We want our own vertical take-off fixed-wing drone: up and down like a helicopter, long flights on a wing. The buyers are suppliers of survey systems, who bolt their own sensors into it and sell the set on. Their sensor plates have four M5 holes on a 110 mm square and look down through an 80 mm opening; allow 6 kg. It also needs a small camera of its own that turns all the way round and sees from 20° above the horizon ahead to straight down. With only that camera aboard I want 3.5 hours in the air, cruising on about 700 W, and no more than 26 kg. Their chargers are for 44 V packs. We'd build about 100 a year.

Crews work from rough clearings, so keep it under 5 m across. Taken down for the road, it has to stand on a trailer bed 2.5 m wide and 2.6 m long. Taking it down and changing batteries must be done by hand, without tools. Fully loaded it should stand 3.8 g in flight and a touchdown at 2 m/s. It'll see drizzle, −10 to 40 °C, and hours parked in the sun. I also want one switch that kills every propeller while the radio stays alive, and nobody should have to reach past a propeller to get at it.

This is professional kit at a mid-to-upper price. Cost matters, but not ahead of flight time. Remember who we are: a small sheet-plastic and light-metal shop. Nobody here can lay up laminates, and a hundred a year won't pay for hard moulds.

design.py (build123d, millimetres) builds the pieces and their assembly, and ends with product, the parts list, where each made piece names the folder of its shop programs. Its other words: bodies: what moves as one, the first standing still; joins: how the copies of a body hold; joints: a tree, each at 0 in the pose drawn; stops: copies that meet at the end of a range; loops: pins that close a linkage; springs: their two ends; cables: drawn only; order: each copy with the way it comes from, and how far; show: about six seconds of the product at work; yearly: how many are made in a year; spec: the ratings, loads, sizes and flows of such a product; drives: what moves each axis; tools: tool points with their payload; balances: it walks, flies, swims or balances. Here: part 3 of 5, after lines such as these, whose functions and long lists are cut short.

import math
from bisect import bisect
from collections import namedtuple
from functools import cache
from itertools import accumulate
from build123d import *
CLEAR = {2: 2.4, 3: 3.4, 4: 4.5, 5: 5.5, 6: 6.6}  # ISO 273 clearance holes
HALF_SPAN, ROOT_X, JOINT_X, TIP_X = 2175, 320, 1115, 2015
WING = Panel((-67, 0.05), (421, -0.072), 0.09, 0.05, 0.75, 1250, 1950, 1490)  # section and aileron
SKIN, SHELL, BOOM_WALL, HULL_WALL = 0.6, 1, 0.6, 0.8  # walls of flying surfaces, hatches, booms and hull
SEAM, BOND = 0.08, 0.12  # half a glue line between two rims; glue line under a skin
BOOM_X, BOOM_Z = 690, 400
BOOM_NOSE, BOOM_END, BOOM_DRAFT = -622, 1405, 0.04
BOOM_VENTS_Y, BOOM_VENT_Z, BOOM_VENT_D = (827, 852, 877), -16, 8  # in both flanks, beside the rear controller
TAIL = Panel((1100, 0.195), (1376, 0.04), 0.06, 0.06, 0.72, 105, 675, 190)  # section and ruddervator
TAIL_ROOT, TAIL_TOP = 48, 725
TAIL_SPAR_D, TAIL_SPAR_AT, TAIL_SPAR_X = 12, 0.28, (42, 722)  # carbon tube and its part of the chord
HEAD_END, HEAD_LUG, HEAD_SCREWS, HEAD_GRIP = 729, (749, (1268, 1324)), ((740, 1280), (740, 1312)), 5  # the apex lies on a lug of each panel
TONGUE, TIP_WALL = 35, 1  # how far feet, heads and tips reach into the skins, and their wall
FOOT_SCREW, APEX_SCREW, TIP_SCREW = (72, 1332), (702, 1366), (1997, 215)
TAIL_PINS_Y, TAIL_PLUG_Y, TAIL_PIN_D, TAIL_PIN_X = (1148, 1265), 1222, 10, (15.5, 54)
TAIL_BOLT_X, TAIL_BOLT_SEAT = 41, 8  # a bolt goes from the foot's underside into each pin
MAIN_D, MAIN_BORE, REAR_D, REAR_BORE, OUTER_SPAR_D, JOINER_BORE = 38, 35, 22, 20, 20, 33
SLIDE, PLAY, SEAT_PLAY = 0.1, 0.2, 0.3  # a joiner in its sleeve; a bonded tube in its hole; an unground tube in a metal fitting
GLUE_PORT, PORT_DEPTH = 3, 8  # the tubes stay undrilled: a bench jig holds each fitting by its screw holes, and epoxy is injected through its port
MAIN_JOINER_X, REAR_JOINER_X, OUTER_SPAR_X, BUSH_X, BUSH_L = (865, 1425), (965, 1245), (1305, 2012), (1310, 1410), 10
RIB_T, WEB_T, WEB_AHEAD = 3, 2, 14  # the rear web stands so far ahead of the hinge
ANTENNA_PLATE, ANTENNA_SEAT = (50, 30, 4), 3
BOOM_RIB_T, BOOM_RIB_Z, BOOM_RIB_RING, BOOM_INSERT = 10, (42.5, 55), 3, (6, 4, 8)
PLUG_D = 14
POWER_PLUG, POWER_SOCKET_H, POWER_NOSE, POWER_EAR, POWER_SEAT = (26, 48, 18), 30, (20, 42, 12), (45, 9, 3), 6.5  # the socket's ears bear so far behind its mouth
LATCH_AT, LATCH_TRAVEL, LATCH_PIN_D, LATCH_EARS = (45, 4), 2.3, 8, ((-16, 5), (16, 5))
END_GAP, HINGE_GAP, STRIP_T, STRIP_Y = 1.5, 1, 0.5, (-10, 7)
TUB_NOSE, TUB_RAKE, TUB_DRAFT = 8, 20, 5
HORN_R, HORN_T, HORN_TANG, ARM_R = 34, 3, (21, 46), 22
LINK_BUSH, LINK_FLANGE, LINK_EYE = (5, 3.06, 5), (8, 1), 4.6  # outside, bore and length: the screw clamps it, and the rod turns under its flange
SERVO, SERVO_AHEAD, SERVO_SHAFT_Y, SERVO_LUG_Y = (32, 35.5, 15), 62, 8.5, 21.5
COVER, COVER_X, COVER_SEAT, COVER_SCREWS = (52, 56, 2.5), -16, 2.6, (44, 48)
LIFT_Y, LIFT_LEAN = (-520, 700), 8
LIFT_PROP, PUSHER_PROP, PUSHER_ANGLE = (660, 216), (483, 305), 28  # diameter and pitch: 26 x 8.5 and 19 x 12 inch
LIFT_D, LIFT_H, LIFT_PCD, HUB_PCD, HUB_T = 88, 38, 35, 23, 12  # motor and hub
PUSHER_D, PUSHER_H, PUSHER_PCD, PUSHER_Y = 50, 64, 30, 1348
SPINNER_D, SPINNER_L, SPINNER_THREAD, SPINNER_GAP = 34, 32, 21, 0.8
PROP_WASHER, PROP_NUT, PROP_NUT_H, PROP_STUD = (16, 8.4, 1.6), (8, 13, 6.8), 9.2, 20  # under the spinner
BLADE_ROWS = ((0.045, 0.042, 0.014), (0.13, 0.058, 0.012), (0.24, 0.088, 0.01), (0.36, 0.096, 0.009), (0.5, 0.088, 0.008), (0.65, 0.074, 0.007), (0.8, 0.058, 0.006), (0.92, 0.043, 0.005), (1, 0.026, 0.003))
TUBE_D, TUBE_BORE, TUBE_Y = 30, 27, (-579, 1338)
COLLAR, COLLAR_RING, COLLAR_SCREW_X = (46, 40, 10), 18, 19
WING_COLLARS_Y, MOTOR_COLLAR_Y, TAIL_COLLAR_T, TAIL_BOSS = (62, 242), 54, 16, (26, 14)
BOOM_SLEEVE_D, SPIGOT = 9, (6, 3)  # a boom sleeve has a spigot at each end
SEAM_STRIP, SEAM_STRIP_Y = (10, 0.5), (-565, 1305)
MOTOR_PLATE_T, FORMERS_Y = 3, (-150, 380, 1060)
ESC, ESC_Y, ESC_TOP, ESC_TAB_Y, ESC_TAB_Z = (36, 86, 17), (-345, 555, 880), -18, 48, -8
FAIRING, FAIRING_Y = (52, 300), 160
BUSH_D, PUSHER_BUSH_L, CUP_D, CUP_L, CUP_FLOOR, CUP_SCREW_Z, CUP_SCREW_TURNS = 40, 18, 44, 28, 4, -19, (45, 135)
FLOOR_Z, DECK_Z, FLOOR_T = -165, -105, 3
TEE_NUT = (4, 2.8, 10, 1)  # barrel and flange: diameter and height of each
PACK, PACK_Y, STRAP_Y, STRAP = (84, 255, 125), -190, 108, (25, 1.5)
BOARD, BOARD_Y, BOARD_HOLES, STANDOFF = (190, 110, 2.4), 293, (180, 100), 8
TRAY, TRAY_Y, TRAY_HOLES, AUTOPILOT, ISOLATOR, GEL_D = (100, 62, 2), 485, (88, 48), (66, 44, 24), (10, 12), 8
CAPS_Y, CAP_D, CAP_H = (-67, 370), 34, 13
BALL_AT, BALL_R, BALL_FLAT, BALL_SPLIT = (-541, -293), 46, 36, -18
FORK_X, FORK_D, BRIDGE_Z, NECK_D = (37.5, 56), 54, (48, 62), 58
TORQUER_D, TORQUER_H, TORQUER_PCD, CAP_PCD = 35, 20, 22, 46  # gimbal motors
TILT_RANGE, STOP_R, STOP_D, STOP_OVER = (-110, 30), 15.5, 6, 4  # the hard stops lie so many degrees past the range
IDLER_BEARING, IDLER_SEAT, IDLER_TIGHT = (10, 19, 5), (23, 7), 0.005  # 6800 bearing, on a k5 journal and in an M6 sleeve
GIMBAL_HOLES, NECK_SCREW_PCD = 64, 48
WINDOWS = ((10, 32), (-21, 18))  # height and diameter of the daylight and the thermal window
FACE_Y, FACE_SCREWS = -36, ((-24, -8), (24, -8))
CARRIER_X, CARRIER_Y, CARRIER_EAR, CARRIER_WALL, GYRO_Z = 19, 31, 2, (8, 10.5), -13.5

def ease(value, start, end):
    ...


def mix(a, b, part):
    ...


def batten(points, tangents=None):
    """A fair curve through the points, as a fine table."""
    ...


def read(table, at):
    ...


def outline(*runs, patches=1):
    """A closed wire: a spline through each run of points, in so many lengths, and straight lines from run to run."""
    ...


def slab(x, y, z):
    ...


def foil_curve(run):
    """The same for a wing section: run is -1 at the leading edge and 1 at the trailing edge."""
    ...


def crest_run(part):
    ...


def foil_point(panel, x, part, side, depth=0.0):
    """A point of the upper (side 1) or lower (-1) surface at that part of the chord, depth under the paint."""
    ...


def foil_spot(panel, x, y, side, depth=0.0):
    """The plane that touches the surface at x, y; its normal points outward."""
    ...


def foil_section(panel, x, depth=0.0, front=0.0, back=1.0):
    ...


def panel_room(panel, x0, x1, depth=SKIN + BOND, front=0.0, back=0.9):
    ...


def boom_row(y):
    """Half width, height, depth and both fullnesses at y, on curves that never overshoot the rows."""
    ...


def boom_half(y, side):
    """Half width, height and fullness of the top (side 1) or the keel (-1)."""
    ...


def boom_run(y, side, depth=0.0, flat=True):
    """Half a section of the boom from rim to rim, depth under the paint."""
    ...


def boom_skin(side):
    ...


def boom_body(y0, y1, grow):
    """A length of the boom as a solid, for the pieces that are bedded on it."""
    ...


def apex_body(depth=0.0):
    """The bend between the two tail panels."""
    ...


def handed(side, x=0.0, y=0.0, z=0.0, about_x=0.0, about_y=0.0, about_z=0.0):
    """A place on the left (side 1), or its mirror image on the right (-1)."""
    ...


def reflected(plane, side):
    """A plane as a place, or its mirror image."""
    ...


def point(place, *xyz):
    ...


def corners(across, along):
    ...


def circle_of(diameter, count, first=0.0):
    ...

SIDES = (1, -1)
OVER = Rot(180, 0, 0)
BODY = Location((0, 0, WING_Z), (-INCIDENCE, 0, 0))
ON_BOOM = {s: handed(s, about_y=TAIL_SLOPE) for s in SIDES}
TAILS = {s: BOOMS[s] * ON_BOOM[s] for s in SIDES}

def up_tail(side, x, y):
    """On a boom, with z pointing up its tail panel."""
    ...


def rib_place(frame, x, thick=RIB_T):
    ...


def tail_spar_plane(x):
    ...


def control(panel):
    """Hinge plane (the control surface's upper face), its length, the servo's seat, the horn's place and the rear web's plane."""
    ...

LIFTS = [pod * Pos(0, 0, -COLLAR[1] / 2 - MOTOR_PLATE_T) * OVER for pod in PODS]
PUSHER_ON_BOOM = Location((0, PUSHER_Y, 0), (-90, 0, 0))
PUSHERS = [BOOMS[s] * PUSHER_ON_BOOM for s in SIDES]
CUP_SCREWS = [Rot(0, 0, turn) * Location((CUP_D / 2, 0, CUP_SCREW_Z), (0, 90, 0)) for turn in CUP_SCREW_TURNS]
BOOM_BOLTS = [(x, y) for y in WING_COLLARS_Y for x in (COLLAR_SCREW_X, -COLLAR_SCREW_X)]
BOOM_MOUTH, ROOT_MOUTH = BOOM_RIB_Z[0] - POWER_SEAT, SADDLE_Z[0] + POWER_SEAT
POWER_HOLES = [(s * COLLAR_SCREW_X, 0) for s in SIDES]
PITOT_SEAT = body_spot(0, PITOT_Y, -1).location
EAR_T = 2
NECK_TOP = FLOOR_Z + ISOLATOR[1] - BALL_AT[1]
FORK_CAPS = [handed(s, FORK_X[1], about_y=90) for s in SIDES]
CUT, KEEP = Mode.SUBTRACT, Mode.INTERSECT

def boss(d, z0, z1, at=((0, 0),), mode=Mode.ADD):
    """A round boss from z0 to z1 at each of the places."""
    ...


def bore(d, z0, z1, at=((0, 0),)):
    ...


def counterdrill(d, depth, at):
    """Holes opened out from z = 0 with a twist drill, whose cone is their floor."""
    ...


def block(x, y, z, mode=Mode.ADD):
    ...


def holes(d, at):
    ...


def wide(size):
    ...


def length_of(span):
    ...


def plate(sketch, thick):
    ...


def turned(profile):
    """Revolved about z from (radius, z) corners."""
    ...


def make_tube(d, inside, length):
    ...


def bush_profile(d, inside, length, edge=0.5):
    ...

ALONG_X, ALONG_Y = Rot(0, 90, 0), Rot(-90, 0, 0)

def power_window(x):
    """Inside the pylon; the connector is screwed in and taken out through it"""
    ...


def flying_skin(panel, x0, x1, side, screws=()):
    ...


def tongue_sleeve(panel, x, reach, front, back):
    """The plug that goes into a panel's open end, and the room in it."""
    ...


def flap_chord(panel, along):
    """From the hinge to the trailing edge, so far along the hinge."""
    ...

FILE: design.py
def flap_skin(panel):
    x0, x1 = END_GAP, control(panel).length - END_GAP
    with BuildSketch() as face:
        Polygon((x0, HINGE_GAP / 2), (x1, HINGE_GAP / 2), (x1, flap_chord(panel, x1)), (x0, flap_chord(panel, x0)), align=None)
        fillet(face.vertices(), 1.5)
    return plate(face.sketch, SKIN)


def make_aileron_skin():
    return flap_skin(WING)


def make_ruddervator_skin():
    return flap_skin(TAIL)


TUB_RIM = -SKIN - SEAM


def flap_body(panel, inset, top):
    """The wedge under a control surface's upper skin: raked nose, drafted ends, flat underside."""
    c = control(panel)
    a, b, tail = (c.hinge.to_local_coords(foil_point(panel, x, part, -1)) for x, part in ((panel.start, panel.hinge), (panel.end, panel.hinge), (panel.horn, 1)))
    rake, draft = math.tan(math.radians(TUB_RAKE)), math.tan(math.radians(TUB_DRAFT))
    taper = flap_chord(panel, 0) - flap_chord(panel, 1)
    faces = (Plane(a, z_dir=(b - a).cross(tail - a)), Plane((0, TUB_NOSE, TUB_RIM), z_dir=(0, 1, rake)), Plane((0, flap_chord(panel, 0), TUB_RIM), z_dir=(-taper, -1, draft)),
             Plane((END_GAP, 0, TUB_RIM), z_dir=(1, 0, draft)), Plane((c.length - END_GAP, 0, TUB_RIM), z_dir=(-1, 0, draft)))
    wedge = slab((-10, c.length + 10), (-10, 120), (-40, top))
    for face in faces:
        wedge = wedge.split(face.offset(inset), Keep.TOP)
    return wedge


def horn_slot(panel):
    with BuildSketch() as slot:
        with Locations((control(panel).horn_x - HORN_T / 2, sum(HORN_TANG) / 2)):
            SlotCenterToCenter(HORN_TANG[1] - HORN_TANG[0], HORN_T + 0.3, rotation=90)
    return slot.sketch


def flap_shell(panel):
    with BuildPart() as shell:
        add(flap_body(panel, 0, TUB_RIM))
        add(flap_body(panel, SKIN, 1), mode=CUT)
        extrude(horn_slot(panel), -40, mode=CUT)
    return shell.part


def make_left_aileron():
    return flap_shell(WING)


def make_right_aileron():
    return mirror(flap_shell(WING), Plane.YZ)


def make_right_ruddervator():
    return flap_shell(TAIL)


def make_left_ruddervator():
    return mirror(flap_shell(TAIL), Plane.YZ)


def horn_face():
    front, back = HORN_TANG
    with BuildSketch() as face:
        Polygon((back, TUB_RIM), (front, TUB_RIM), (front, 5 - HORN_R), (-5, 4 - HORN_R), (-5, -5 - HORN_R), (front + 5, -5 - HORN_R), (back, -HORN_R / 2), align=None)
        fillet([v for v in face.vertices() if v.Y < -5], 3)
    return face.sketch


def make_horn():
    with BuildPart() as horn:
        extrude(horn_face(), HORN_T)
        bore(3, 0, HORN_T, [(0, -HORN_R)])
    return horn.part


def horn_rib(panel):
    """One on each side of the horn's tang, bonded to it and to both skins."""
    plane = Plane.YZ.offset(control(panel).horn_x + BOND + RIB_T)
    cut = flap_body(panel, SKIN + BOND, TUB_RIM).split(plane, Keep.BOTTOM).faces().sort_by(Axis.X)[-1]
    with BuildSketch() as face:
        add(plane.to_local_coords(cut))
        Rectangle(2 * (HORN_TANG[1] + 8), 100, mode=KEEP)
        fillet(face.vertices().sort_by(Axis.Y)[0], RIB_T)
    return plate(face.sketch, RIB_T)


def make_aileron_rib():
    return horn_rib(WING)


def make_ruddervator_rib():
    return horn_rib(TAIL)

def make_link_bush():
    (d, inside, length), (flange, thick) = LINK_BUSH, LINK_FLANGE
    return turned(((inside / 2, 0), (d / 2, 0), (d / 2, length), (flange / 2, length), (flange / 2, length + thick), (inside / 2, length + thick)))


COVER_HOLES = [(COVER_X + x, y) for x, y in corners(*COVER_SCREWS)]
SERVO_LUG_X = (-13, -11)


def servo_frame(panel):
    """Bedded inside the lower skin; the cover is screwed to its corners."""
    seat = control(panel).servo
    with BuildPart() as frame:
        with BuildSketch(seat.offset(-1)):
            with Locations((COVER_X, 0)):
                RectangleRounded(COVER[0] + 12, COVER[1] + 12, 8)
                Rectangle(COVER[0] - 16, COVER[1] - 3, mode=CUT)
                Rectangle(COVER[0] - 3, COVER[1] - 16, mode=CUT)
        extrude(amount=8)
        with BuildSketch(seat.offset(COVER_SEAT)):
            with Locations((COVER_X, 0)):
                RectangleRounded(COVER[0] + 0.6, COVER[1] + 0.6, 4.3)
        extrude(amount=-4, mode=CUT)
        screws = [seat.location * Pos(*hole) for hole in COVER_HOLES]
        boss(6, 6, 10.5, screws)
        bore(1.7, 0, 10.5, screws)
        add(panel_room(panel, panel.horn - 70, panel.horn + 40, front=0.1), mode=KEEP)
    return frame.part


@cache
def make_left_wing_servo_frame():
    return servo_frame(WING)


def make_right_wing_servo_frame():
    return mirror(make_left_wing_servo_frame(), Plane.YZ)


@cache
def make_right_tail_servo_frame():
    return servo_frame(TAIL)


def make_left_tail_servo_frame():
    return mirror(make_right_tail_servo_frame(), Plane.YZ)


def make_servo_cover():
    with BuildPart() as cover:
        with BuildSketch(Plane.XY.offset(COVER_SEAT)):
            with Locations((COVER_X, 0)):
                RectangleRounded(*COVER[:2], 4)
            with Locations((-HORN_T / 2, 0)):
                RectangleRounded(HORN_T + 2, 46, 1, mode=CUT)
            holes(2.5, COVER_HOLES)
        extrude(amount=-COVER[2])
        for side in SIDES:
            block((SERVO_LUG_X[0] - 6, SERVO_LUG_X[0]), (side * (SERVO[1] / 2 + 0.3), side * 25), (COVER_SEAT, COVER_SEAT + 12))
        bore(1.7, SERVO_LUG_X[0] - 6, 0, [Pos(0, s * SERVO_LUG_Y, COVER_SEAT + SERVO[2] / 2) * ALONG_X for s in SIDES])
    return cover.part


def make_servo():
    middle = -SERVO_SHAFT_Y
    with BuildPart() as servo:
        block((-5 - SERVO[0], -5), [middle + y for y in wide(SERVO[1])], wide(SERVO[2]))
        fillet(servo.edges().filter_by(Axis.X), 1.5)
        block(SERVO_LUG_X, [middle + y for y in wide(50)], wide(12))
        boss(11, -5, -3.5, [ALONG_X])
        bore(6, -12, 0, [ALONG_X])
        bore(2.5, *SERVO_LUG_X, [Pos(0, middle + s * SERVO_LUG_Y) * ALONG_X for s in SIDES])
    return servo.part


def make_servo_arm():
    with BuildPart() as arm:
        with BuildSketch(Plane.YZ):
            Circle(4.5)
            with Locations((0, -ARM_R / 2)):
                SlotCenterToCenter(ARM_R, 6.5, rotation=90)
            holes(3, [(0, -ARM_R)])
        extrude(amount=-HORN_T)
        boss(5.9, -11.9, -HORN_T, [ALONG_X])  # 25-tooth spline
    return arm.part


def make_pushrod(link):
    length = (link.horn_end.position - link.arm_end.position).length
    eyes = [Pos(0, 0, z) * ALONG_X for z in (0, length)]
    with BuildPart() as rod:
        boss(3, 0, length)
        boss(4.4, 0, 16)
        boss(4.4, length - 16, length)
        boss(8, *wide(LINK_EYE), eyes)
        bore(LINK_BUSH[0] + 0.06, -3, 3, eyes)
    return rod.part


# ================================================================ Booms

def boom_top_holes(side):
    sleeves = [(BOOM_SLEEVE_D + 0.5, Pos(x, y, 28)) for x, y in BOOM_BOLTS]
    tail = [(TAIL_PIN_D + 0.5, up_tail(side, 30, y)) for y in TAIL_PINS_Y] + [(PLUG_D + PLAY, up_tail(side, 30, TAIL_PLUG_Y))]
    return sleeves + tail


def boom_keel_holes():
    """The vents; and access to the screws of the wing and the pusher"""
    vents = [(BOOM_VENT_D, handed(s, boom_row(y)[0] - 1, y, BOOM_VENT_Z, about_y=90)) for s in SIDES for y in BOOM_VENTS_Y]
    return vents + [(8, Pos(x, y, -27) * OVER) for x, y in BOOM_BOLTS] + [(9, PUSHER_ON_BOOM * screw * Pos(0, 0, 11)) for screw in CUP_SCREWS]


def boom_windows():
    """Openings for the lift motors and for the controllers' heat sinks"""
    with BuildSketch() as windows:
        with Locations(*[(-4.5, y) for y in LIFT_Y]):
            Circle(LIFT_D / 2 + 2)
            RectangleRounded(COLLAR[0] + 7, 2 * MOTOR_COLLAR_Y + COLLAR[2] + 4, 6)
        fillet([v for v in windows.vertices() if 30 < min(abs(v.Y - y) for y in LIFT_Y) < 45], 6)
        with Locations(*[(0, y) for y in ESC_Y]):
            RectangleRounded(ESC[0] + 2, 2 * ESC_TAB_Y + 12, 6)
    return windows.sketch


@cache
def make_left_boom_top():
    with BuildPart() as shell:
        add(boom_skin(1))
        extrude(power_window(0), 60, mode=CUT)
        add([Solid.make_cylinder(d / 2, 12, Plane(place).offset(-6)) for d, place in boom_top_holes(1)], mode=CUT)
    return shell.part


def make_right_boom_top():
    return mirror(make_left_boom_top(), Plane.YZ)


@cache
def make_left_boom_keel():
    with BuildPart() as shell:
        add(boom_skin(-1))
        extrude(boom_windows(), -60, mode=CUT)
        add([Solid.make_cylinder(d / 2, 12, Plane(place).offset(-6)) for d, place in boom_keel_holes()], mode=CUT)
    return shell.part


def make_right_boom_keel():
    return mirror(make_left_boom_keel(), Plane.YZ)


@cache
def make_left_seam_strip():
    """Bonded inside the keel's rim, as a lip that guides and backs the top shell"""
    width, thick = SEAM_STRIP

    def flank(y, z):
        half, high, n = boom_half(y, z)
        rise = abs(z) / high
        return half * (1 - rise ** n) ** (1 / n) * (1 - BOOM_DRAFT * rise)

    def corner(y, z, depth):
        lean = math.hypot(1, flank(y + 0.5, z) - flank(y - 0.5, z), flank(y, z + 0.5) - flank(y, z - 0.5))
        return flank(y, z) - depth * lean, y, z

    def section(z):
        outer, inner = ([corner(mix(*SEAM_STRIP_Y, k / 240), z, depth) for k in range(241)] for depth in (BOOM_WALL + BOND, BOOM_WALL + BOND + thick))
        return outline(outer, inner[::-1], patches=8)
    with BuildPart() as strip:
        add(Solid.make_loft([section(z) for z in (-width / 2, 0, width / 2)], True))
    return strip.part


def make_right_seam_strip():
    return mirror(make_left_seam_strip(), Plane.YZ)


def former(y):
    """Joins both shells to the tube; the looms pass through the notch"""
    upper, lower = ([(p.X, p.Z) for p in boom_run(y, side, BOOM_WALL + BOND)] for side in SIDES)
    with BuildSketch() as face:
        add(Face(outline(upper[9:] + lower[15:0:-1] + upper[:8])))
        with Locations((0, 35)):
            RectangleRounded(30, 30, 3, mode=CUT)
        Rectangle(2 * (upper[0][0] - 2 * SEAM_STRIP[1]), 100, mode=KEEP)
        holes(TUBE_D + PLAY, [(0, 0)])
    return plate(face.sketch, RIB_T)


def make_front_former():
    return former(FORMERS_Y[0])


def make_middle_former():
    return former(FORMERS_Y[1])


def make_rear_former():
    return former(FORMERS_Y[2])


def wing_collar_face():
    with BuildSketch() as face:
        Rectangle(COLLAR[0] + 1, COLLAR[1])
        chamfer(face.vertices(), 0.5)
        holes(TUBE_D + SEAT_PLAY, [(0, 0)])
    return face.sketch


def collar_screws():
    return [Pos(s * COLLAR_SCREW_X, 0, COLLAR[2] / 2) * ALONG_Y for s in SIDES]


COLLAR_PORT = Pos(0, 0, COLLAR[2] / 2) * ALONG_Y * OVER


def make_wing_collar():
    with BuildPart() as collar:
        extrude(wing_collar_face(), COLLAR[2])
        bore(CLEAR[4], *wide(COLLAR[1]), collar_screws())
        counterdrill(SPIGOT[0], SPIGOT[1] + 0.5, [p * Pos(0, 0, COLLAR[1] / 2) * OVER for p in collar_screws()])
        bore(GLUE_PORT, 0, COLLAR[1], [COLLAR_PORT])
    return collar.part


def motor_collar_face():
    half, low, (x, z) = COLLAR[0] / 2 + 1, -COLLAR[1] / 2, circle_of(2 * COLLAR_RING, 1, 30)[0]
    with BuildSketch() as face:
        with BuildLine():
            ThreePointArc((x, z), (0, COLLAR_RING), (-x, z))
            Polyline((-x, z), (-half, -5.5), (-half, low), (half, low), (half, -5.5), (x, z))
        make_face()
        holes(TUBE_D + SEAT_PLAY, [(0, 0)])
    return face.sketch


COLLAR_THREAD = 10


def make_motor_collar():
    with BuildPart() as collar:
        extrude(motor_collar_face(), COLLAR[2], dir=(0, 0, 1))
        bore(4, -COLLAR[1] / 2, COLLAR_THREAD - COLLAR[1] / 2, collar_screws())
        bore(3.3, -COLLAR[1] / 2, COLLAR_THREAD + 2 - COLLAR[1] / 2, collar_screws())
        bore(GLUE_PORT, 0, COLLAR[1], [COLLAR_PORT])
    return collar.part


def tail_collar_face():
    with BuildSketch() as face:
        Circle(COLLAR_RING)
        Rectangle(*TAIL_BOSS, align=(Align.MIN, Align.CENTER))
        fillet([v for v in face.vertices() if 0 < v.X < COLLAR_RING], 4.5)
        holes(TUBE_D + SEAT_PLAY, [(0, 0)])
    return face.sketch


TAIL_SOCKET = Pos(TAIL_BOSS[0], 0, TAIL_COLLAR_T / 2) * ALONG_X


def make_tail_collar():
    with BuildPart() as collar:
        extrude(tail_collar_face(), TAIL_COLLAR_T)
        bore(TAIL_PIN_D, -TAIL_BOSS[0], 0, [TAIL_SOCKET])
    return collar.part


MOTOR_PLATE_HOLES = corners(2 * COLLAR_SCREW_X, 2 * MOTOR_COLLAR_Y)


def make_motor_plate():
    with BuildSketch() as face:
        RectangleRounded(COLLAR[0] + 3, 2 * MOTOR_COLLAR_Y + COLLAR[2] + 1, 5)
        holes(CLEAR[4], MOTOR_PLATE_HOLES + circle_of(LIFT_PCD, 4, 45))
        holes(16, [(0, 0)])
        holes(22, [(0, end * 42) for end in SIDES])
    return plate(face.sketch, MOTOR_PLATE_T)


SLEEVE_L, SPIGOT_R = BOOM_RIB_Z[0] - COLLAR[1] / 2, (SPIGOT[0] - SLIDE) / 2
SLEEVE_END = ((2.1, SPIGOT[1]), (SPIGOT_R - 0.5, SPIGOT[1]), (SPIGOT_R, SPIGOT[1] - 1), (SPIGOT_R, 0), (BOOM_SLEEVE_D / 2, 0))


def make_boom_sleeve():
    """Bonded into its collar; the upper spigot pilots the boom in the hard point"""
    return turned([(r, -z) for r, z in SLEEVE_END] + [(r, SLEEVE_L + z) for r, z in SLEEVE_END[::-1]])


def make_plug_carrier():
    """Bonded on the tube"""
    top = BOOM_MOUTH - POWER_PLUG[2]
    with BuildPart() as carrier:
        block(wide(POWER_EAR[0] + 1), wide(16), (top - 9, top))
        bore(TUBE_D + PLAY, -20, 20, [ALONG_Y])
        bore(2.3, top - 9, top, POWER_HOLES)
    return carrier.part


def make_pylon():
    """Fairs the gap between boom and wing"""
    wing = Face(foil_section(WING, BOOM_X - FAIRING[0] / 2, -SEAM)).moved(Pos(-BOOM_X - 10, 0, -BOOM_Z) * BODY)
    with BuildPart() as pylon:
        with BuildSketch(Plane.XY.offset(24)):
            with Locations((0, FAIRING_Y)):
                SlotOverall(FAIRING[1], FAIRING[0], rotation=90)
                SlotOverall(FAIRING[1] - 4, FAIRING[0] - 4, rotation=90, mode=CUT)
        extrude(amount=30)
        add(boom_body(FAIRING_Y - 160, FAIRING_Y + 160, SEAM), mode=CUT)
        add(Solid.extrude(wing, (80, 0, 0)), mode=CUT)
    return pylon.part


def make_controller_cradle():
    with BuildPart() as cradle:
        block(wide(16), wide(2 * ESC_TAB_Y + 9), (0, 6))
        boss(9, ESC_TAB_Z, 0, [(0, s * ESC_TAB_Y) for s in SIDES])
        bore(TUBE_D + PLAY, -60, 60, [Pos(0, 0, -ESC_TOP) * ALONG_Y])
        bore(2.3, ESC_TAB_Z, 1, [(0, s * ESC_TAB_Y) for s in SIDES])
    return cradle.part


PUSHER_BUSH = [(r, z - CUP_L) for r, z in bush_profile(BUSH_D - SLIDE, TUBE_D + SEAT_PLAY, PUSHER_BUSH_L)]
BUSH_PORT = Pos(0, 0, CUP_SCREW_Z) * ALONG_Y
PUSHER_MOUNT = ((5, 0), (CUP_D / 2 - 0.5, 0), (CUP_D / 2, -0.5), (CUP_D / 2, -CUP_L), (BUSH_D / 2 + 0.5, -CUP_L), (BUSH_D / 2, 0.5 - CUP_L), (BUSH_D / 2, -CUP_FLOOR), (5, -CUP_FLOOR))


def make_pusher_bush():
    with BuildPart() as bush:
        add(turned(PUSHER_BUSH))
        bore(4, -10, 0, CUP_SCREWS)
        bore(GLUE_PORT, 0, BUSH_D, [BUSH_PORT])
    return bush.part


def make_pusher_mount():
    with BuildPart() as cup:
        add(turned(PUSHER_MOUNT))
        bore(CLEAR[4], -CUP_FLOOR, 0, circle_of(PUSHER_PCD, 4))
        bore(4.2, -5, 1, CUP_SCREWS)
    return cup.part


SPINNER_BAND, SPINNER_ARC, SPINNER_NOSE = 7, 36, 3  # cylindrical length, radius of the flank, radius of the flat at the point
NUT_ROOM = (28, PROP_WASHER[2] + PROP_NUT_H - SPINNER_GAP)
SPANNER_D, SPANNER_HOLES = 3, [handed(s, SPINNER_D / 2, 0, 4, about_y=90) for s in SIDES]  # square to the band, for a pin spanner


def make_spinner():
    """Screwed down on the propeller's lock nut, as a jam nut."""
    with BuildPart() as spinner:
        with BuildSketch(Plane.XZ):
            with BuildLine():
                Polyline((SPINNER_NOSE, SPINNER_L), (0, SPINNER_L), (0, 0), (SPINNER_D / 2, 0), (SPINNER_D / 2, SPINNER_BAND))
                RadiusArc((SPINNER_D / 2, SPINNER_BAND), (SPINNER_NOSE, SPINNER_L), -SPINNER_ARC)
            make_face()
        revolve(axis=Axis.Z)
        bore(8, 0, SPINNER_THREAD)
        bore(6.8, 0, SPINNER_THREAD + 2)
        bore(NUT_ROOM[0], 0, NUT_ROOM[1])
        bore(SPANNER_D, -5, 1, SPANNER_HOLES)
    return spinner.part


# ================================================================ Tail

@cache
def make_right_tail_top_skin():
    return flying_skin(TAIL, TAIL_ROOT, TAIL_TOP, 1, [FOOT_SCREW, APEX_SCREW])


def make_left_tail_top_skin():
    return mirror(make_right_tail_top_skin(), Plane.YZ)


@cache
def make_right_tail_belly_skin():
    return flying_skin(TAIL, TAIL_ROOT, TAIL_TOP, -1)


def make_left_tail_belly_skin():
    return mirror(make_right_tail_belly_skin(), Plane.YZ)


def tail_seats(x, screw):
    """What stays solid in a hollow fitting: round the spar and under the screw."""
    return [slab(wide(60), wide(TAIL_SPAR_D + 4), wide(160)).moved(tail_spar_plane(x).location), slab((screw[0] - 4, screw[0] + 4), (screw[1] - 5, screw[1] + 30), wide(60))]


TAIL_BOLTS = [Pos(TAIL_BOLT_X, y, -TAIL_BOLT_SEAT) * OVER for y in TAIL_PINS_Y]


@cache
def make_right_tail_foot():
    """Bedded on the boom and bolted to its two pins; carries the spar and the servo's socket. A piece of its own"""
    bed, sole = (boom_body(1085, 1400, BOND + wall).moved(ON_BOOM[-1].inverse()) for wall in (0, 2 * TIP_WALL))
    end = TAIL_ROOT + TONGUE
    pins = [Pos(0, y) * ALONG_X for y in TAIL_PINS_Y]
    seats = [Solid.make_cylinder(TAIL_PIN_D / 2 + 3, TAIL_PIN_X[1] + 2, Plane(pin)) for pin in pins] + [Solid.make_cylinder(PLUG_D / 2 + 3, 48, Plane(Pos(0, TAIL_PLUG_Y) * ALONG_X))]
    seats += [Solid.make_cylinder(6, 20, Plane(bolt).offset(-TAIL_BOLT_SEAT)) for bolt in TAIL_BOLTS]
    webs = [slab((0, TAIL_PIN_X[1]), (y - 1.5, y + 1.5), wide(60)) for y in TAIL_PINS_Y]
    with BuildPart() as foot:
        add(panel_room(TAIL, 12, TAIL_ROOT - SEAM, 0, 0, 1))
        add(panel_room(TAIL, TAIL_ROOT - 3, end, front=0.03, back=0.88))
        add(panel_room(TAIL, 20, end + 1, SKIN + BOND + TIP_WALL, 0.04, 0.86).cut(sole).cut(*seats, *webs, *tail_seats(end, FOOT_SCREW)), mode=CUT)
        add(bed, mode=CUT)
        bore(TAIL_PIN_D + SLIDE, 0, TAIL_PIN_X[1], pins)
        bore(CLEAR[4], -TAIL_BOLT_SEAT, 0, TAIL_BOLTS)
        bore(8.5, 0, 12, TAIL_BOLTS)
        bore(PLUG_D + PLAY, 0, 50, [Pos(0, TAIL_PLUG_Y) * ALONG_X])
        bore(TAIL_SPAR_D + PLAY, 0, 60, [tail_spar_plane(TAIL_SPAR_X[0]).location])
        bore(2.3, -8, 0, [foil_spot(TAIL, *FOOT_SCREW, 1).location])
    return foot.part


def make_left_tail_foot():
    return mirror(make_right_tail_foot(), Plane.YZ)


def head_share(grow=0.0):
    """What a panel's head takes of the bend: its end, and a lug in the lower half."""
    reach, (front, back) = HEAD_LUG
    return slab((TAIL_TOP - 5, HEAD_END + grow), (1200, 1450), wide(60)).fuse(slab((TAIL_TOP, reach + grow), (front - grow, back + grow), (-30, 0)))


@cache
def make_right_tail_head():
    """Bonded into the panel's upper end, on the spar. A piece of its own"""
    spar = tail_spar_plane(TAIL_SPAR_X[1])
    plug, room = tongue_sleeve(TAIL, TAIL_TOP, spar.z_dir * -TONGUE, 0.08, 0.84)
    with BuildPart() as head:
        add(apex_body().moved(TAILS[-1].inverse()))
        add(head_share(), mode=KEEP)
        add(plug.cut(room.cut(*tail_seats(TAIL_TOP, APEX_SCREW))))
        bore(TAIL_SPAR_D + PLAY, -60, 0, [spar.location])
        bore(2.3, -7.5, 0, [foil_spot(TAIL, *APEX_SCREW, 1).location])
        bore(CLEAR[4], -20, 0, HEAD_SCREWS)
        bore(9, -20, -HEAD_GRIP, HEAD_SCREWS)
    return head.part


def make_left_tail_head():
    return mirror(make_right_tail_head(), Plane.YZ)


APEX_SEATS = [TAILS[s] * handed(-s, *at) for s in SIDES for at in HEAD_SCREWS]


def make_tail_apex():
    """A keystone, set on last between the mounted panels and screwed from below. A piece of its own"""
    reach, (front, back) = HEAD_LUG
    seat, share = (solid.moved(TAILS[-1]) for solid in (slab((TAIL_TOP - 5, reach + 2), (front - 2, back + 2), wide(60)), head_share(PLAY)))
    with BuildPart() as apex:
        add(apex_body())
        add(apex_body(1.2).cut(seat, seat.mirror(Plane.YZ)), mode=CUT)
        add([share, share.mirror(Plane.YZ)], mode=CUT)
        bore(5, 0, 7, APEX_SEATS)
    return apex.part


TAIL_PIN_L, TAIL_PIN_THREAD = length_of(TAIL_PIN_X), Pos(0, 0, TAIL_BOLT_X - TAIL_PIN_X[0]) * ALONG_X
TAIL_PIN = bush_profile(TAIL_PIN_D - SLIDE, 0, TAIL_PIN_L)


def make_tail_pin():
    """Bonded into its collar while it is bolted in the foot, which sets its depth and its thread's direction"""
    with BuildPart() as pin:
        add(turned(TAIL_PIN))
        bore(4, *wide(TAIL_PIN_D), [TAIL_PIN_THREAD])
    return pin.part


# ================================================================ Camera gimbal

NECK_WEB = BRIDGE_Z[1] + TORQUER_H
DRIVER_Z, DRIVER_HOLES, PAN_LEAD, RING_HOLES = NECK_WEB + 30, ((-18, 0), (18, 0)), (0, 13), ((-11, 0), (11, 0))
RING_FLANGE = (5.5, 7.5)  # the slip ring's flange, above the underside of the neck's web


def make_gimbal_plate():
    with BuildSketch() as face:
        RectangleRounded(GIMBAL_HOLES + 12, GIMBAL_HOLES + 12, 6)
        holes(CLEAR[3], corners(GIMBAL_HOLES, GIMBAL_HOLES) + circle_of(NECK_SCREW_PCD, 4, 45))
        holes(34, [(0, 0)])
    return plate(face.sketch, TRAY[2])


def make_gimbal_neck():
    with BuildPart() as neck:
        boss(NECK_D, BRIDGE_Z[1] + 1, NECK_TOP)
        bore(NECK_D - 4, BRIDGE_Z[1], NECK_WEB)
        bore(NECK_D - 4, NECK_WEB + 3, NECK_TOP)
        boss(8, NECK_WEB, NECK_TOP, circle_of(NECK_SCREW_PCD, 4, 45))
        boss(6, NECK_WEB, DRIVER_Z, DRIVER_HOLES)
        bore(2.3, NECK_TOP - 10, NECK_TOP, circle_of(NECK_SCREW_PCD, 4, 45))
        bore(1.7, DRIVER_Z - 7, DRIVER_Z, DRIVER_HOLES)
        bore(2.9, NECK_WEB, NECK_WEB + 3, circle_of(TORQUER_PCD, 4, 45))
        bore(12.7, NECK_WEB, NECK_WEB + 3)
        boss(6, NECK_WEB, NECK_WEB + RING_FLANGE[0], RING_HOLES)
        bore(1.7, NECK_WEB, NECK_WEB + RING_FLANGE[0], RING_HOLES)
        bore(5, NECK_WEB, NECK_WEB + 3, [PAN_LEAD])
    return neck.part


def make_gimbal_fork():
    (inner, outer), (low, high) = FORK_X, BRIDGE_Z
    with BuildPart() as fork:
        with BuildSketch(Plane.XZ):
            with Locations((0, high)):
                RectangleRounded(2 * outer, 160, 32, align=(Align.CENTER, Align.MAX))
            with Locations((0, low)):
                RectangleRounded(2 * inner, 160, 18, align=(Align.CENTER, Align.MAX), mode=CUT)
        extrude(amount=FORK_D, both=True)
        with BuildSketch(Plane.YZ):
            with Locations((0, 50)):
                SlotCenterToCenter(100, FORK_D, rotation=90)
        extrude(amount=outer + 1, both=True, mode=KEEP)
        boss(NECK_D, low + 2, high)
        bore(TORQUER_D + 3, -outer, outer, [ALONG_X])
        for floor, hub, reach in ((0, 0, 4), (TORQUER_D / 2 + 5, TORQUER_PCD + 10, FORK_D / 2 - 2.5)):  # cable way and hollows in both arms
            with BuildSketch(Plane.XZ):
                with Locations((0, high - 3)):
                    RectangleRounded(2 * outer - 6, 160, 29, align=(Align.CENTER, Align.MAX))
                with Locations((0, low + 2)):
                    RectangleRounded(2 * inner + 6, 160, 20, align=(Align.CENTER, Align.MAX), mode=CUT)
                with Locations((0, floor)):
                    Rectangle(200, 200, align=(Align.CENTER, Align.MAX), mode=CUT)
                if hub:
                    Rectangle(hub, 200, mode=CUT)
            extrude(amount=reach, both=True, mode=CUT)
        bore(12.2, low + 2, high)
        bore(2.9, low, high, circle_of(TORQUER_PCD, 4, 45))
        bore(5.2, low - 1, high - 3, circle_of(TORQUER_PCD, 4, 45))
        bore(1.7, -7, 0, [cap * Pos(*hole) for cap in FORK_CAPS for hole in circle_of(CAP_PCD, 4, 45)])
    return fork.part


# From the journal's end toward the cap; from the ball's flat inward. Both bearing seats are ground
AXLE_END = -12
JOURNAL_R, SEAT_R, AXLE_L = (IDLER_BEARING[0] + IDLER_TIGHT) / 2, (IDLER_BEARING[1] - IDLER_TIGHT) / 2, FORK_X[1] + AXLE_END - BALL_FLAT + IDLER_BEARING[2]
IDLER_AXLE = ((3.5, 0), (JOURNAL_R - 0.4, 0), (JOURNAL_R, 0.4), (JOURNAL_R, IDLER_BEARING[2]), (6.2, IDLER_BEARING[2]), (6.2, AXLE_L), (3.5, AXLE_L))
IDLER_SLEEVE = ((SEAT_R + 0.3, 0), (IDLER_SEAT[0] / 2 - BOND, 0), (IDLER_SEAT[0] / 2 - BOND, IDLER_SEAT[1]), (8, IDLER_SEAT[1]), (8, IDLER_BEARING[2]), (SEAT_R, IDLER_BEARING[2]), (SEAT_R, 0.3))


def make_idler_axle():
    return turned(IDLER_AXLE)


def make_idler_sleeve():
    return turned(IDLER_SLEEVE)


def fork_cap(idler):
    with BuildPart() as cap:
        boss(FORK_D, 0, 3)
        chamfer(cap.edges().sort_by(Axis.Z)[-1], 1)
        bore(2.5, 0, 3, circle_of(CAP_PCD, 4, 45))
        bore(4.8, 1.5, 3, circle_of(CAP_PCD, 4, 45))
        if idler:
            face = FORK_X[0] - FORK_X[1]
            boss(TORQUER_D + 2.6, face, 0)
            chamfer(cap.edges().sort_by(Axis.Z)[0], 0.4)
            boss(STOP_D - 0.6, face - 4, face, [circle_of(2 * STOP_R, 1, -sum(TILT_RANGE) / 2)[0][::-1]])
            bore(2 * IDLER_AXLE[-2][0] + 0.3, face, AXLE_END)
            block((-3.5, FORK_D / 2), wide(7), (AXLE_END, 0), CUT)
        else:
            bore(2.9, 0, 3, circle_of(TORQUER_PCD, 4, 45))
    return cap.part


def make_motor_cap():
    return fork_cap(False)


def make_idler_cap():
    return fork_cap(True)


SHELF_Z = (-9.5, -6.5)
CARRIER_SCREWS = [Location((x, BALL_SPLIT, 0), (90, 0, 0)) for x, _ in FACE_SCREWS]
DAYLIGHT_SCREWS = [Pos(s * 14, 0, SHELF_Z[0]) * OVER for s in SIDES]
THERMAL_SCREWS = [Pos(s * 7.5, CARRIER_WALL[1], -26) * ALONG_Y for s in SIDES]
GYRO_SCREWS = [Pos(s * 12, 23, GYRO_Z - 1.6) * OVER for s in SIDES]
SPIGOT_SCREW = Location((BALL_FLAT - 3.6, -12, 0), (90, 0, 0))  # its tip bears on the flat of the tilt motor's spigot, and its head stays clear


def make_camera_carrier():
    """Both cameras are screwed to it against fences, with the gyro; it slides into the ball as one"""
    with BuildPart() as carrier:
        block(wide(2 * CARRIER_X), (BALL_SPLIT, CARRIER_Y), (SHELF_Z[0], SHELF_Z[1] + 3))
        block(wide(2 * FACE_SCREWS[1][0] + 7), (BALL_SPLIT, BALL_SPLIT + CARRIER_EAR), wide(8))
        block(wide(2 * CARRIER_X), (BALL_SPLIT, BALL_SPLIT + 8), wide(8))
        block(wide(33 + PLAY), (BALL_SPLIT, CARRIER_Y), (SHELF_Z[1], 5), CUT)
        block(wide(23), CARRIER_WALL, (-31, SHELF_Z[0]))
        boss(6, -6, -1.6, GYRO_SCREWS)
        bore(1.7, -7.2, 0, GYRO_SCREWS)
        bore(CLEAR[2], -3, 0, DAYLIGHT_SCREWS + THERMAL_SCREWS)
        bore(2.5, -CARRIER_EAR, 0, CARRIER_SCREWS)
        bore(6, *CARRIER_WALL, [Pos(0, 0, GYRO_Z - 3.5) * ALONG_Y])
    return carrier.part


def make_gyro_board():
    with BuildPart() as board:
        block(wide(32), (16, 30), (GYRO_Z - 1.6, GYRO_Z))
        block(wide(16), (16, 30), (GYRO_Z - 5, GYRO_Z))
        bore(CLEAR[2], -2, 0, GYRO_SCREWS)
    return board.part


def make_camera_ball():
    with BuildPart() as ball:
        Sphere(BALL_R, rotation=(0, 90, 0))
        block(wide(2 * BALL_FLAT), (BALL_SPLIT, BALL_R + 1), wide(100), KEEP)
        room = Solid.make_sphere(BALL_R - 2).rotate(Axis.Y, 90) & slab(wide(2 * BALL_FLAT - 4), wide(100), wide(100))
        add(room.cut(*[slab(sorted((s * (CARRIER_X + SEAT_PLAY), s * 50)), (-50, 12), SHELF_Z) for s in SIDES]), mode=CUT)
        for side, d in zip(SIDES, (24, 42)):
            boss(d, BALL_FLAT - IDLER_SEAT[1], BALL_FLAT, [handed(side, about_y=90)])
        block(wide(100), (-BALL_R, BALL_SPLIT), wide(100), CUT)
        swing = TILT_RANGE[1] - TILT_RANGE[0] + 2 * STOP_OVER
        with BuildSketch(Plane.YZ.offset(-BALL_FLAT)):  # track of the idler cap's stop peg
            SlotArc(Edge.make_circle(STOP_R, start_angle=-swing / 2, end_angle=swing / 2), STOP_D)
        extrude(amount=3.2, mode=CUT)
        boss(7, BALL_SPLIT, BALL_SPLIT + 9, [Pos(x, 0, z) * ALONG_Y for x, z in FACE_SCREWS])
        for x, z in FACE_SCREWS:
            block((x - 3, x + 3), (BALL_SPLIT + CARRIER_EAR, BALL_SPLIT + 9), (z, 3.5))
        bore(1.7, -7.5, 0, CARRIER_SCREWS)
        bore(1.7, -7, 0, [SPIGOT_SCREW])
        bore(4.8, -0.6, 7, [SPIGOT_SCREW])
        bore(1.7, BALL_SPLIT, BALL_SPLIT + 7, [Pos(x, 0, z) * ALONG_Y for x, z in FACE_SCREWS])
        bore(IDLER_SEAT[0], -BALL_FLAT, IDLER_SEAT[1] - BALL_FLAT, [ALONG_X])
        with BuildSketch(Plane.YZ.offset(BALL_FLAT)):  # for the motor's flatted spigot
            Circle(6 + BOND)
            Rectangle(11 + 2 * BOND, 14, mode=KEEP)
        extrude(amount=-7, mode=CUT)
    return ball.part


def make_camera_face():
    screws = [Pos(x, 0, z) * ALONG_Y for x, z in FACE_SCREWS]
    with BuildPart() as face:
        Sphere(BALL_R, rotation=(0, 90, 0))
        block(wide(2 * BALL_FLAT), (-BALL_R - 1, BALL_SPLIT), wide(100), KEEP)
        room = Solid.make_sphere(BALL_R - 2).rotate(Axis.Y, 90) & slab(wide(2 * BALL_FLAT - 4), (FACE_Y + 6, 0), wide(100))
        add(room.cut(*[Solid.make_cylinder(4, 60, Plane(screw).offset(-60)) for screw in screws]), mode=CUT)
        for z, d in WINDOWS:
            bore(d + PLAY, -BALL_R, FACE_Y + 4, [Pos(0, 0, z) * ALONG_Y])
            bore(d - 3, -BALL_R, FACE_Y + 7, [Pos(0, 0, z) * ALONG_Y])
        bore(2.5, -BALL_R, BALL_SPLIT, screws)
        bore(5, -BALL_R, BALL_SPLIT - 1.5, screws)
    return face.part


def make_daylight_camera():
    with BuildPart() as camera:
        block(wide(33), (-16, 28), (SHELF_Z[1], 2 * WINDOWS[0][0] - SHELF_Z[1]))
        boss(27, FACE_Y + 5, -16, [Pos(0, 0, WINDOWS[0][0]) * ALONG_Y])
        bore(2, -7, 0, DAYLIGHT_SCREWS)
    return camera.part


def make_thermal_camera():
    with BuildPart() as camera:
        block(wide(23), (-16, 8), (2 * WINDOWS[1][0] - SHELF_Z[0], SHELF_Z[0]))
        boss(14.6, FACE_Y + 2, -16, [Pos(0, 0, WINDOWS[1][0]) * ALONG_Y])
        bore(2, -7, 0, THERMAL_SCREWS)
    return camera.part


PANE_T = 1.5


def make_window(d):
    with BuildPart() as window:
        boss(d, 0, PANE_T)
    return window.part


def make_gimbal_stator():
    with BuildPart() as stator:
        boss(TORQUER_D, 0, 6)
        boss(14, 6, 14)
        with BuildSketch(Plane.XY.offset(7)):
            with PolarLocations(10, 12):
                Rectangle(9, 3)
        extrude(amount=6)
        bore(10.05, 0, 14)
        bore(2.5, 0, 6, circle_of(TORQUER_PCD, 4, 45))
    return stator.part


def make_gimbal_rotor():
    with BuildPart() as rotor:
        boss(TORQUER_D, 6.5, TORQUER_H)
        bore(30, 6.5, 14.1)
        boss(10, 0.5, TORQUER_H)
        with BuildSketch(Plane.XY.offset(TORQUER_H)):
            Circle(6)
            Rectangle(14, 11, mode=KEEP)
        extrude(amount=5)
        bore(7, 0, TORQUER_H + 5)
        bore(2.5, 14.1, TORQUER_H, circle_of(TORQUER_PCD, 4, 45))
    return rotor.part


def make_slip_ring_case():
    with BuildPart() as case:
        boss(12.5, 0.2, 20)
        boss(16, *RING_FLANGE)
        block(wide(28), wide(6), RING_FLANGE)
        bore(2.5, *RING_FLANGE, RING_HOLES)
        bore(5.1, 0, 17)
    return case.part


def make_slip_ring_rotor():
    with BuildPart() as rotor:
        boss(5, -16, 16.9)
    return rotor.part


def make_gimbal_driver():
    with BuildPart() as driver:
        block(wide(43), wide(24), (0, 1.6))
        block(wide(22), wide(16), (1.6, 6))
        bore(2.4, 0, 2, DRIVER_HOLES)
    return driver.part


# ================================================================ Bought motors and propellers

# Bell, the stack's two faces, teeth, magnets, bearing (bore, outside, width) and where both bearings stand
Motor = namedtuple("Motor", "d pcd bell stack teeth magnets bearing seats")
LIFT = Motor(LIFT_D, LIFT_PCD, (7, 35), (12, 26), 24, 28, (12, 24, 6), (2, 24))
PUSHER = Motor(PUSHER_D, PUSHER_PCD, (8, 56), (14, 46), 12, 14, (8, 16, 5), (2, 46))

def coil_span(motor):
    """Inner and outer radius of the coils, and a tooth's width."""
    outer = motor.d / 2 - 6
    return outer * 0.68, outer, outer * 1.7 / motor.teeth


def make_motor_stator(motor, first_hole):
    inner, outer, tooth = coil_span(motor)
    shaft, seat, width = motor.bearing
    with BuildPart() as stator:
        boss(min(motor.d, 60), 0, 6)
        boss(seat + 4, 6, motor.seats[1] + width)
        with BuildSketch(Plane.XY.offset(motor.stack[0])):
            Circle(inner - 0.5)
            with PolarLocations((inner + outer) / 2, motor.teeth):
                Rectangle(outer - inner + 2, tooth)
            with PolarLocations(outer + 0.8, motor.teeth):
                Rectangle(1, 2.6 * tooth)
        extrude(amount=motor.stack[1] - motor.stack[0])
        bore(seat - 3, 0, motor.bell[1])
        bore(seat, 0, motor.seats[0] + width)
        bore(seat, motor.seats[1], motor.bell[1])
        bore(4, 0, 6, circle_of(motor.pcd, 4, first_hole))
    return stator.part


def make_motor_winding(motor):
    inner, outer, tooth = coil_span(motor)
    low, high = motor.stack
    with BuildPart() as winding:
        boss(2 * inner + 3, low - 3.5, low - 2)
        bore(2 * inner - 1, low - 3.5, low - 2)
        with Locations((0, 0, (low + high) / 2)), PolarLocations((inner + outer) / 2, motor.teeth):
            Box(outer - inner, 2.3 * tooth, high - low + 5)
            Box(outer - inner, tooth, high - low, mode=CUT)
    return winding.part


def motor_bell(motor):
    """The magnet bell on its shaft, with the clip that retains it."""
    low, high = motor.bell
    shaft, _, width = motor.bearing
    with BuildPart() as bell:
        boss(motor.d, low, high)
        chamfer(bell.edges().sort_by(Axis.Z)[-1], 1.5)
        bore(motor.d - 4, low, high - 3)
        bore(motor.d * 0.2, high - 3, high, circle_of(motor.d * 0.66, 6))
        with Locations((0, 0, sum(motor.stack) / 2)), PolarLocations(motor.d / 2 - 2.9, motor.magnets):
            Box(2.4, 2.2 * motor.d / motor.magnets, motor.stack[1] - motor.stack[0])
        boss(shaft - 0.04, 0.5, high)
        boss(shaft + 3, 0.9, motor.seats[0] - 0.05)
        boss(shaft + 3, motor.seats[1] + width + 0.05, high)
    return bell.part


def make_lift_rotor():
    with BuildPart() as rotor:
        add(motor_bell(LIFT))
        boss(32, LIFT_H - 7, LIFT_H)
        boss(9.95, LIFT_H, LIFT_H + 6)
        bore(3, LIFT_H - 7, LIFT_H, circle_of(HUB_PCD, 4, 45))
    return rotor.part


def make_pusher_rotor():
    with BuildPart() as rotor:
        add(motor_bell(PUSHER))
        boss(22, PUSHER.bell[1], PUSHER_H)  # knurled drive face
        boss(8, PUSHER_H, PUSHER_H + HUB_T + PROP_STUD)
    return rotor.part


def make_motor_bearing(motor):
    shaft, seat, width = motor.bearing
    return make_tube(seat, shaft, width)


def blade(diameter, pitch, hand):
    sections = []
    for part in (mix(BLADE_ROWS[0][0], 1, k / 16) for k in range(17)):
        chord, thick = (read(batten(tuple((row[0], row[i]) for row in BLADE_ROWS)), part) for i in (1, 2))
        r, c = part * diameter / 2, chord * diameter
        twist = math.degrees(math.atan(pitch / (2 * math.pi * r))) * ease(part, 0.02, 0.27)
        place = Pos(r, 0, HUB_T / 2) * Rot(hand * twist, 0, 0)
        back, face = ([point(place, 0, hand * c * (s - 0.42), side * (0.3 + share * thick * diameter * foil_curve(crest_run(s)))) for s in ((k / 8) ** 2 for k in range(9))]
                      for side, share in ((-1, 0.6), (1, 0.3)))
        sections.append(outline(back, face[::-1]))
    return Solid.make_loft(sections)


def make_propeller(size, hand, hub_d, centre, screws=()):
    """Hand 1 turns anticlockwise, seen from the side to which it pulls."""
    one = blade(*size, hand)
    with BuildPart() as propeller:
        boss(hub_d, 0, HUB_T, [Rot(0, 0, 90)])
        add([one, one.rotate(Axis.Z, 180)])
        bore(centre, 0, HUB_T)
        if screws:
            bore(3.2, 0, HUB_T, screws)
    return propeller.part


def make_lift_propeller(hand):
    return make_propeller(LIFT_PROP, hand, 44, 10, circle_of(HUB_PCD, 4, 45))


def make_pusher_propeller(hand):
    return make_propeller(PUSHER_PROP, hand, SPINNER_D, 8.1)


def make_hub_washer():
    with BuildSketch() as face:
        Circle(17)
        holes(3.2, circle_of(HUB_PCD, 4, 45))
        holes(10, [(0, 0)])
    return plate(face.sketch, TRAY[2])


def make_motor_controller():
    with BuildPart() as esc:
        block(wide(ESC[0]), wide(ESC[1]), (-ESC[2], 0))
        block(wide(10), wide(2 * ESC_TAB_Y + 9), (ESC_TAB_Z - 2, ESC_TAB_Z))
        with Locations((0, 0, -ESC[2] - 3)), GridLocations(4.8, 0, 8, 1):
            Box(1.4, ESC[1] - 4, 6)
        bore(3.2, -ESC[2], 0, [(0, s * ESC_TAB_Y) for s in SIDES])
    return esc.part


# ================================================================ Bought electrics and fittings

def make_battery():
    with BuildPart() as pack:
        block(wide(PACK[0]), wide(PACK[1]), (0, PACK[2]))
        fillet(pack.edges().filter_by(Axis.Y), 4)
    return pack.part


def make_battery_strap():
    with BuildPart() as strap:
        with BuildSketch(Plane.XZ):
            with Locations((0, (PACK[2] - FLOOR_T) / 2)):
                RectangleRounded(2 * (PACK[0] + STRAP[1]), PACK[2] + FLOOR_T + 2 * STRAP[1], STRAP[1])
                Rectangle(2 * PACK[0], PACK[2] + FLOOR_T, mode=CUT)
        extrude(amount=STRAP[0] / 2, both=True)
    return strap.part


def make_battery_socket():
    with BuildPart() as socket:
        block(wide(46), wide(14), (0, EAR_T))
        block(wide(28), wide(14), (0, 26))
        bore(8, 14, 26, [(-6, 0), (6, 0)])
        bore(CLEAR[3], 0, EAR_T, [(-19, 0), (19, 0)])
    return socket.part


def make_battery_plug():
    with BuildPart() as plug:
        block(wide(28), wide(14), (26, 48))
        chamfer(plug.edges().filter_by(Axis.Z).group_by(Axis.X)[0], 3)
        boss(8, 15, 26, [(-6, 0), (6, 0)])
    return plug.part


def make_module(unit, fins=0):
    width, length, height = unit.size
    with BuildPart() as module:
        block(wide(width), wide(length), (0, height))
        fillet(module.edges().filter_by(Axis.Z), 2)
        block(wide(9), wide(length + 19), (0, EAR_T))
        block(wide(width - 8), wide(length + 2), (height - 7, height - 2))  # sockets
        if fins:
            with Locations((0, 0, height + 1.5)), GridLocations(4, 0, fins, 1):
                Box(1.2, length - 6, 3)
        bore(CLEAR[3], 0, EAR_T, [(0, s * (length / 2 + 5)) for s in SIDES])
    return module.part


def make_autopilot():
    with BuildPart() as pilot:
        block(wide(AUTOPILOT[0]), wide(AUTOPILOT[1]), (0, 14))
        block(wide(38), wide(38), (14, AUTOPILOT[2]))
        fillet(pilot.edges().filter_by(Axis.Z), 3)
    return pilot.part


def make_signal_socket():
    with BuildPart() as socket:
        boss(PLUG_D, -14, 0)
        bore(10, -7, 0)
    return socket.part


def make_signal_plug():
    with BuildPart() as plug:
        boss(PLUG_D, 0.2, 14)
        boss(9.8, -6, 0.2)
        chamfer(plug.edges().sort_by(Axis.Z)[0], 0.8)
    return plug.part


def power_nose(play):
    """Keyed by one bevelled corner."""
    with BuildSketch() as nose:
        Rectangle(POWER_NOSE[0] - play, POWER_NOSE[1] - play)
        chamfer(nose.vertices().group_by(Axis.X)[-1].sort_by(Axis.Y)[-1], 5)
    return nose.sketch


def make_power_socket():
    with BuildPart() as socket:
        block(wide(POWER_PLUG[0]), wide(POWER_PLUG[1]), (0, POWER_SOCKET_H))
        block(wide(POWER_EAR[0]), wide(POWER_EAR[1]), (POWER_SEAT - POWER_EAR[2], POWER_SEAT))
        extrude(power_nose(0), POWER_NOSE[2], mode=CUT)
        bore(CLEAR[3], 0, POWER_SEAT, POWER_HOLES)
    return socket.part


def make_power_plug():
    width, length, height = POWER_PLUG
    with BuildPart() as plug:
        extrude(power_nose(PLAY), POWER_NOSE[2] - 1, both=True)
        chamfer(plug.faces().sort_by(Axis.Z)[-1].edges(), 1.5)
        block(wide(width), wide(length), (-height, -0.5))
        block(wide(POWER_EAR[0]), wide(POWER_EAR[1]), (-height, POWER_EAR[2] - height))
        bore(CLEAR[3], -height, 0, POWER_HOLES)
    return plug.part


def make_antenna(height, foot, top):
    with BuildPart() as rod:
        add(turned(((0, 0), (foot / 2 + 1, 0), (foot / 2 + 1, 14), (foot / 2, 17), (top / 2, height - 1.5), (top / 2 - 1.5, height), (0, height))))
        bore(6.35, 0, 9)  # SMA, 1/4-36
    return rod.part


def make_antenna_socket():
    with BuildPart() as socket:
        with BuildSketch(Plane.XY.offset(-ANTENNA_SEAT - ANTENNA_PLATE[2])):
            RegularPolygon(6, 6)
        extrude(amount=-3)
        boss(6.35, -16, 7)
    return socket.part


def make_satellite_antenna():
    with BuildPart() as cap:
        boss(CAP_D, 0, CAP_H)
        fillet(cap.edges().sort_by(Axis.Z)[-1], CAP_H - 2)
        boss(12, -10, 0)
    return cap.part


def make_pitot():
    """A probe that looks forward, on a stem through the keel."""
    elbow = Pos(point(PITOT_SEAT, 0, 0, 20))
    with BuildPart() as pitot:
        boss(6, -10, 0, [PITOT_SEAT])
        boss(11, 0, 20, [PITOT_SEAT])
        boss(14, -18, 10, [elbow * ALONG_Y])
        boss(6, -34, -18, [elbow * ALONG_Y])
        bore(2, -34, -10, [elbow * ALONG_Y])
    return pitot.part


def make_arming_switch():
    with BuildPart() as switch:
        boss(17, 0, 2.5)
        boss(9, 2.5, 4)
        boss(12, -20, 0)
    return switch.part


def make_lamp():
    with BuildPart() as lamp:
        boss(8, -11.9, 6)
        fillet(lamp.edges().sort_by(Axis.Z)[0], 3)
    return lamp.part


def make_pillar(d, height):
    """An M3 stud below and an M3 thread above: a rubber isolator or a standoff."""
    with BuildPart() as pillar:
        boss(d, 0, height)
        boss(3, -6, 0)
        bore(3, height - 5.5, height)
    return pillar.part


def make_screw(d, length, head_d, head_h, domed=False):
    with BuildPart() as screw:
        boss(head_d, 0, head_h)
        if domed:
            fillet(screw.edges().sort_by(Axis.Z)[-1], min(head_h * 0.7, head_d * 0.2))
        boss(d, -length, 0)
        chamfer(screw.edges().sort_by(Axis.Z)[0], d * 0.11)
        with BuildSketch(Plane.XY.offset(head_h)):
            RegularPolygon(d * (0.35 if domed else 0.45), 6)
        extrude(amount=-head_h * 0.55, mode=CUT)
    return screw.part


def make_cap_screw(d, length):
    return make_screw(d, length, {2: 3.8, 2.5: 4.5, 3: 5.5, 4: 7, 5: 8.5, 6: 10}[d], d)


def make_button_screw(d, length):
    return make_screw(d, length, 1.9 * d, 0.55 * d, True)


def make_tapping_screw(d, length):
    return make_screw(d, length, 1.9 * d, 0.83 * d, True)


def make_insert(d, length):
    with BuildPart() as insert:
        boss(d + 1, -length, 0)
        bore(d, -length, 0)
    return insert.part


def make_tee_nut():
    barrel, length, flange, thick = TEE_NUT
    return turned(((1.5, -thick), (flange / 2, -thick), (flange / 2, 0), (barrel / 2, 0), (barrel / 2, length), (1.5, length)))


def make_nut(d, flats, height):
    with BuildPart() as nut:
        with BuildSketch():
            RegularPolygon(flats / 2, 6, major_radius=False)
            Circle(d / 2, mode=CUT)
        extrude(amount=height)
    return nut.part


def make_lock_nut(d, flats, hexagon, height):
    with BuildPart() as nut:
        add(make_nut(d, flats, hexagon))
        add(turned(((d / 2, hexagon), (0.47 * flats, hexagon), (0.4 * flats, height), (d / 2, height))))
    return nut.part


def make_hinge_strip(panel):
    with BuildPart() as strip:
        block(wide(control(panel).length - 10), STRIP_Y, (-SKIN - STRIP_T, -SKIN))
    return strip.part


# ================================================================ Assembly

# Roll-wrapped carbon tubes: outside, bore and length.
TUBES = {"Main spar": (MAIN_D, MAIN_BORE, 2 * JOINT_X), "Rear spar": (REAR_D, REAR_BORE, 2 * JOINT_X - 2), "Boom tube": (TUBE_D, TUBE_BORE, length_of(TUBE_Y)),
         "Main joiner": (MAIN_BORE - SLIDE, JOINER_BORE, length_of(MAIN_JOINER_X)), "Rear joiner": (REAR_BORE - SLIDE, REAR_BORE - 2, length_of(REAR_JOINER_X)),
         "Outer spar": (OUTER_SPAR_D, OUTER_SPAR_D - 2, length_of(OUTER_SPAR_X)), "Pin tube": (LATCH_PIN_D + 2, LATCH_PIN_D, REAR_JOINER_X[1] - JOINT_X),
         "Tail spar": (TAIL_SPAR_D, TAIL_SPAR_D - 3, math.floor((tail_spar_plane(TAIL_SPAR_X[1]).origin - tail_spar_plane(TAIL_SPAR_X[0]).origin).length))}


def copies(piece, places):
    return [place * piece for place in places]


def flipped(hand, thick):
    """A flat piece serves the other hand when it is turned over."""
    return Location() if hand > 0 else Location((0, 0, thick), (0, 180, 0))


def unit_places(unit):
    return [BODY * Location((x, y, z), (0, 0, turn)) for x, y, z, turn in unit.places]


def horn_sides(links):
    return [rib_place(k.horn, s * ((HORN_T + RIB_T) / 2 + BOND) - k.hand * HORN_T / 2) for k in links for s in SIDES]


BOARD_PLACE = BODY * Pos(0, BOARD_Y, DECK_Z + STANDOFF)
PILOT_Z = DECK_Z + ISOLATOR[1] + TRAY[2]
LIFT_HUBS = [lift * Pos(0, 0, LIFT_H) for lift in LIFTS]
PUSHER_HUBS = [pusher * Location((0, 0, PUSHER_H), (0, 0, s * PUSHER_ANGLE)) for s, pusher in zip(SIDES, PUSHERS)]
TIP_SCREWS = [BODY * reflected(foil_spot(WING, *TIP_SCREW, 1), s) for s in SIDES]
TAIL_SCREWS = [TAILS[s] * reflected(foil_spot(TAIL, *at, 1), -s) for at in (FOOT_SCREW, APEX_SCREW) for s in SIDES]
TAIL_SPARS = [TAILS[s] * reflected(tail_spar_plane(TAIL_SPAR_X[0]), -s) for s in SIDES]
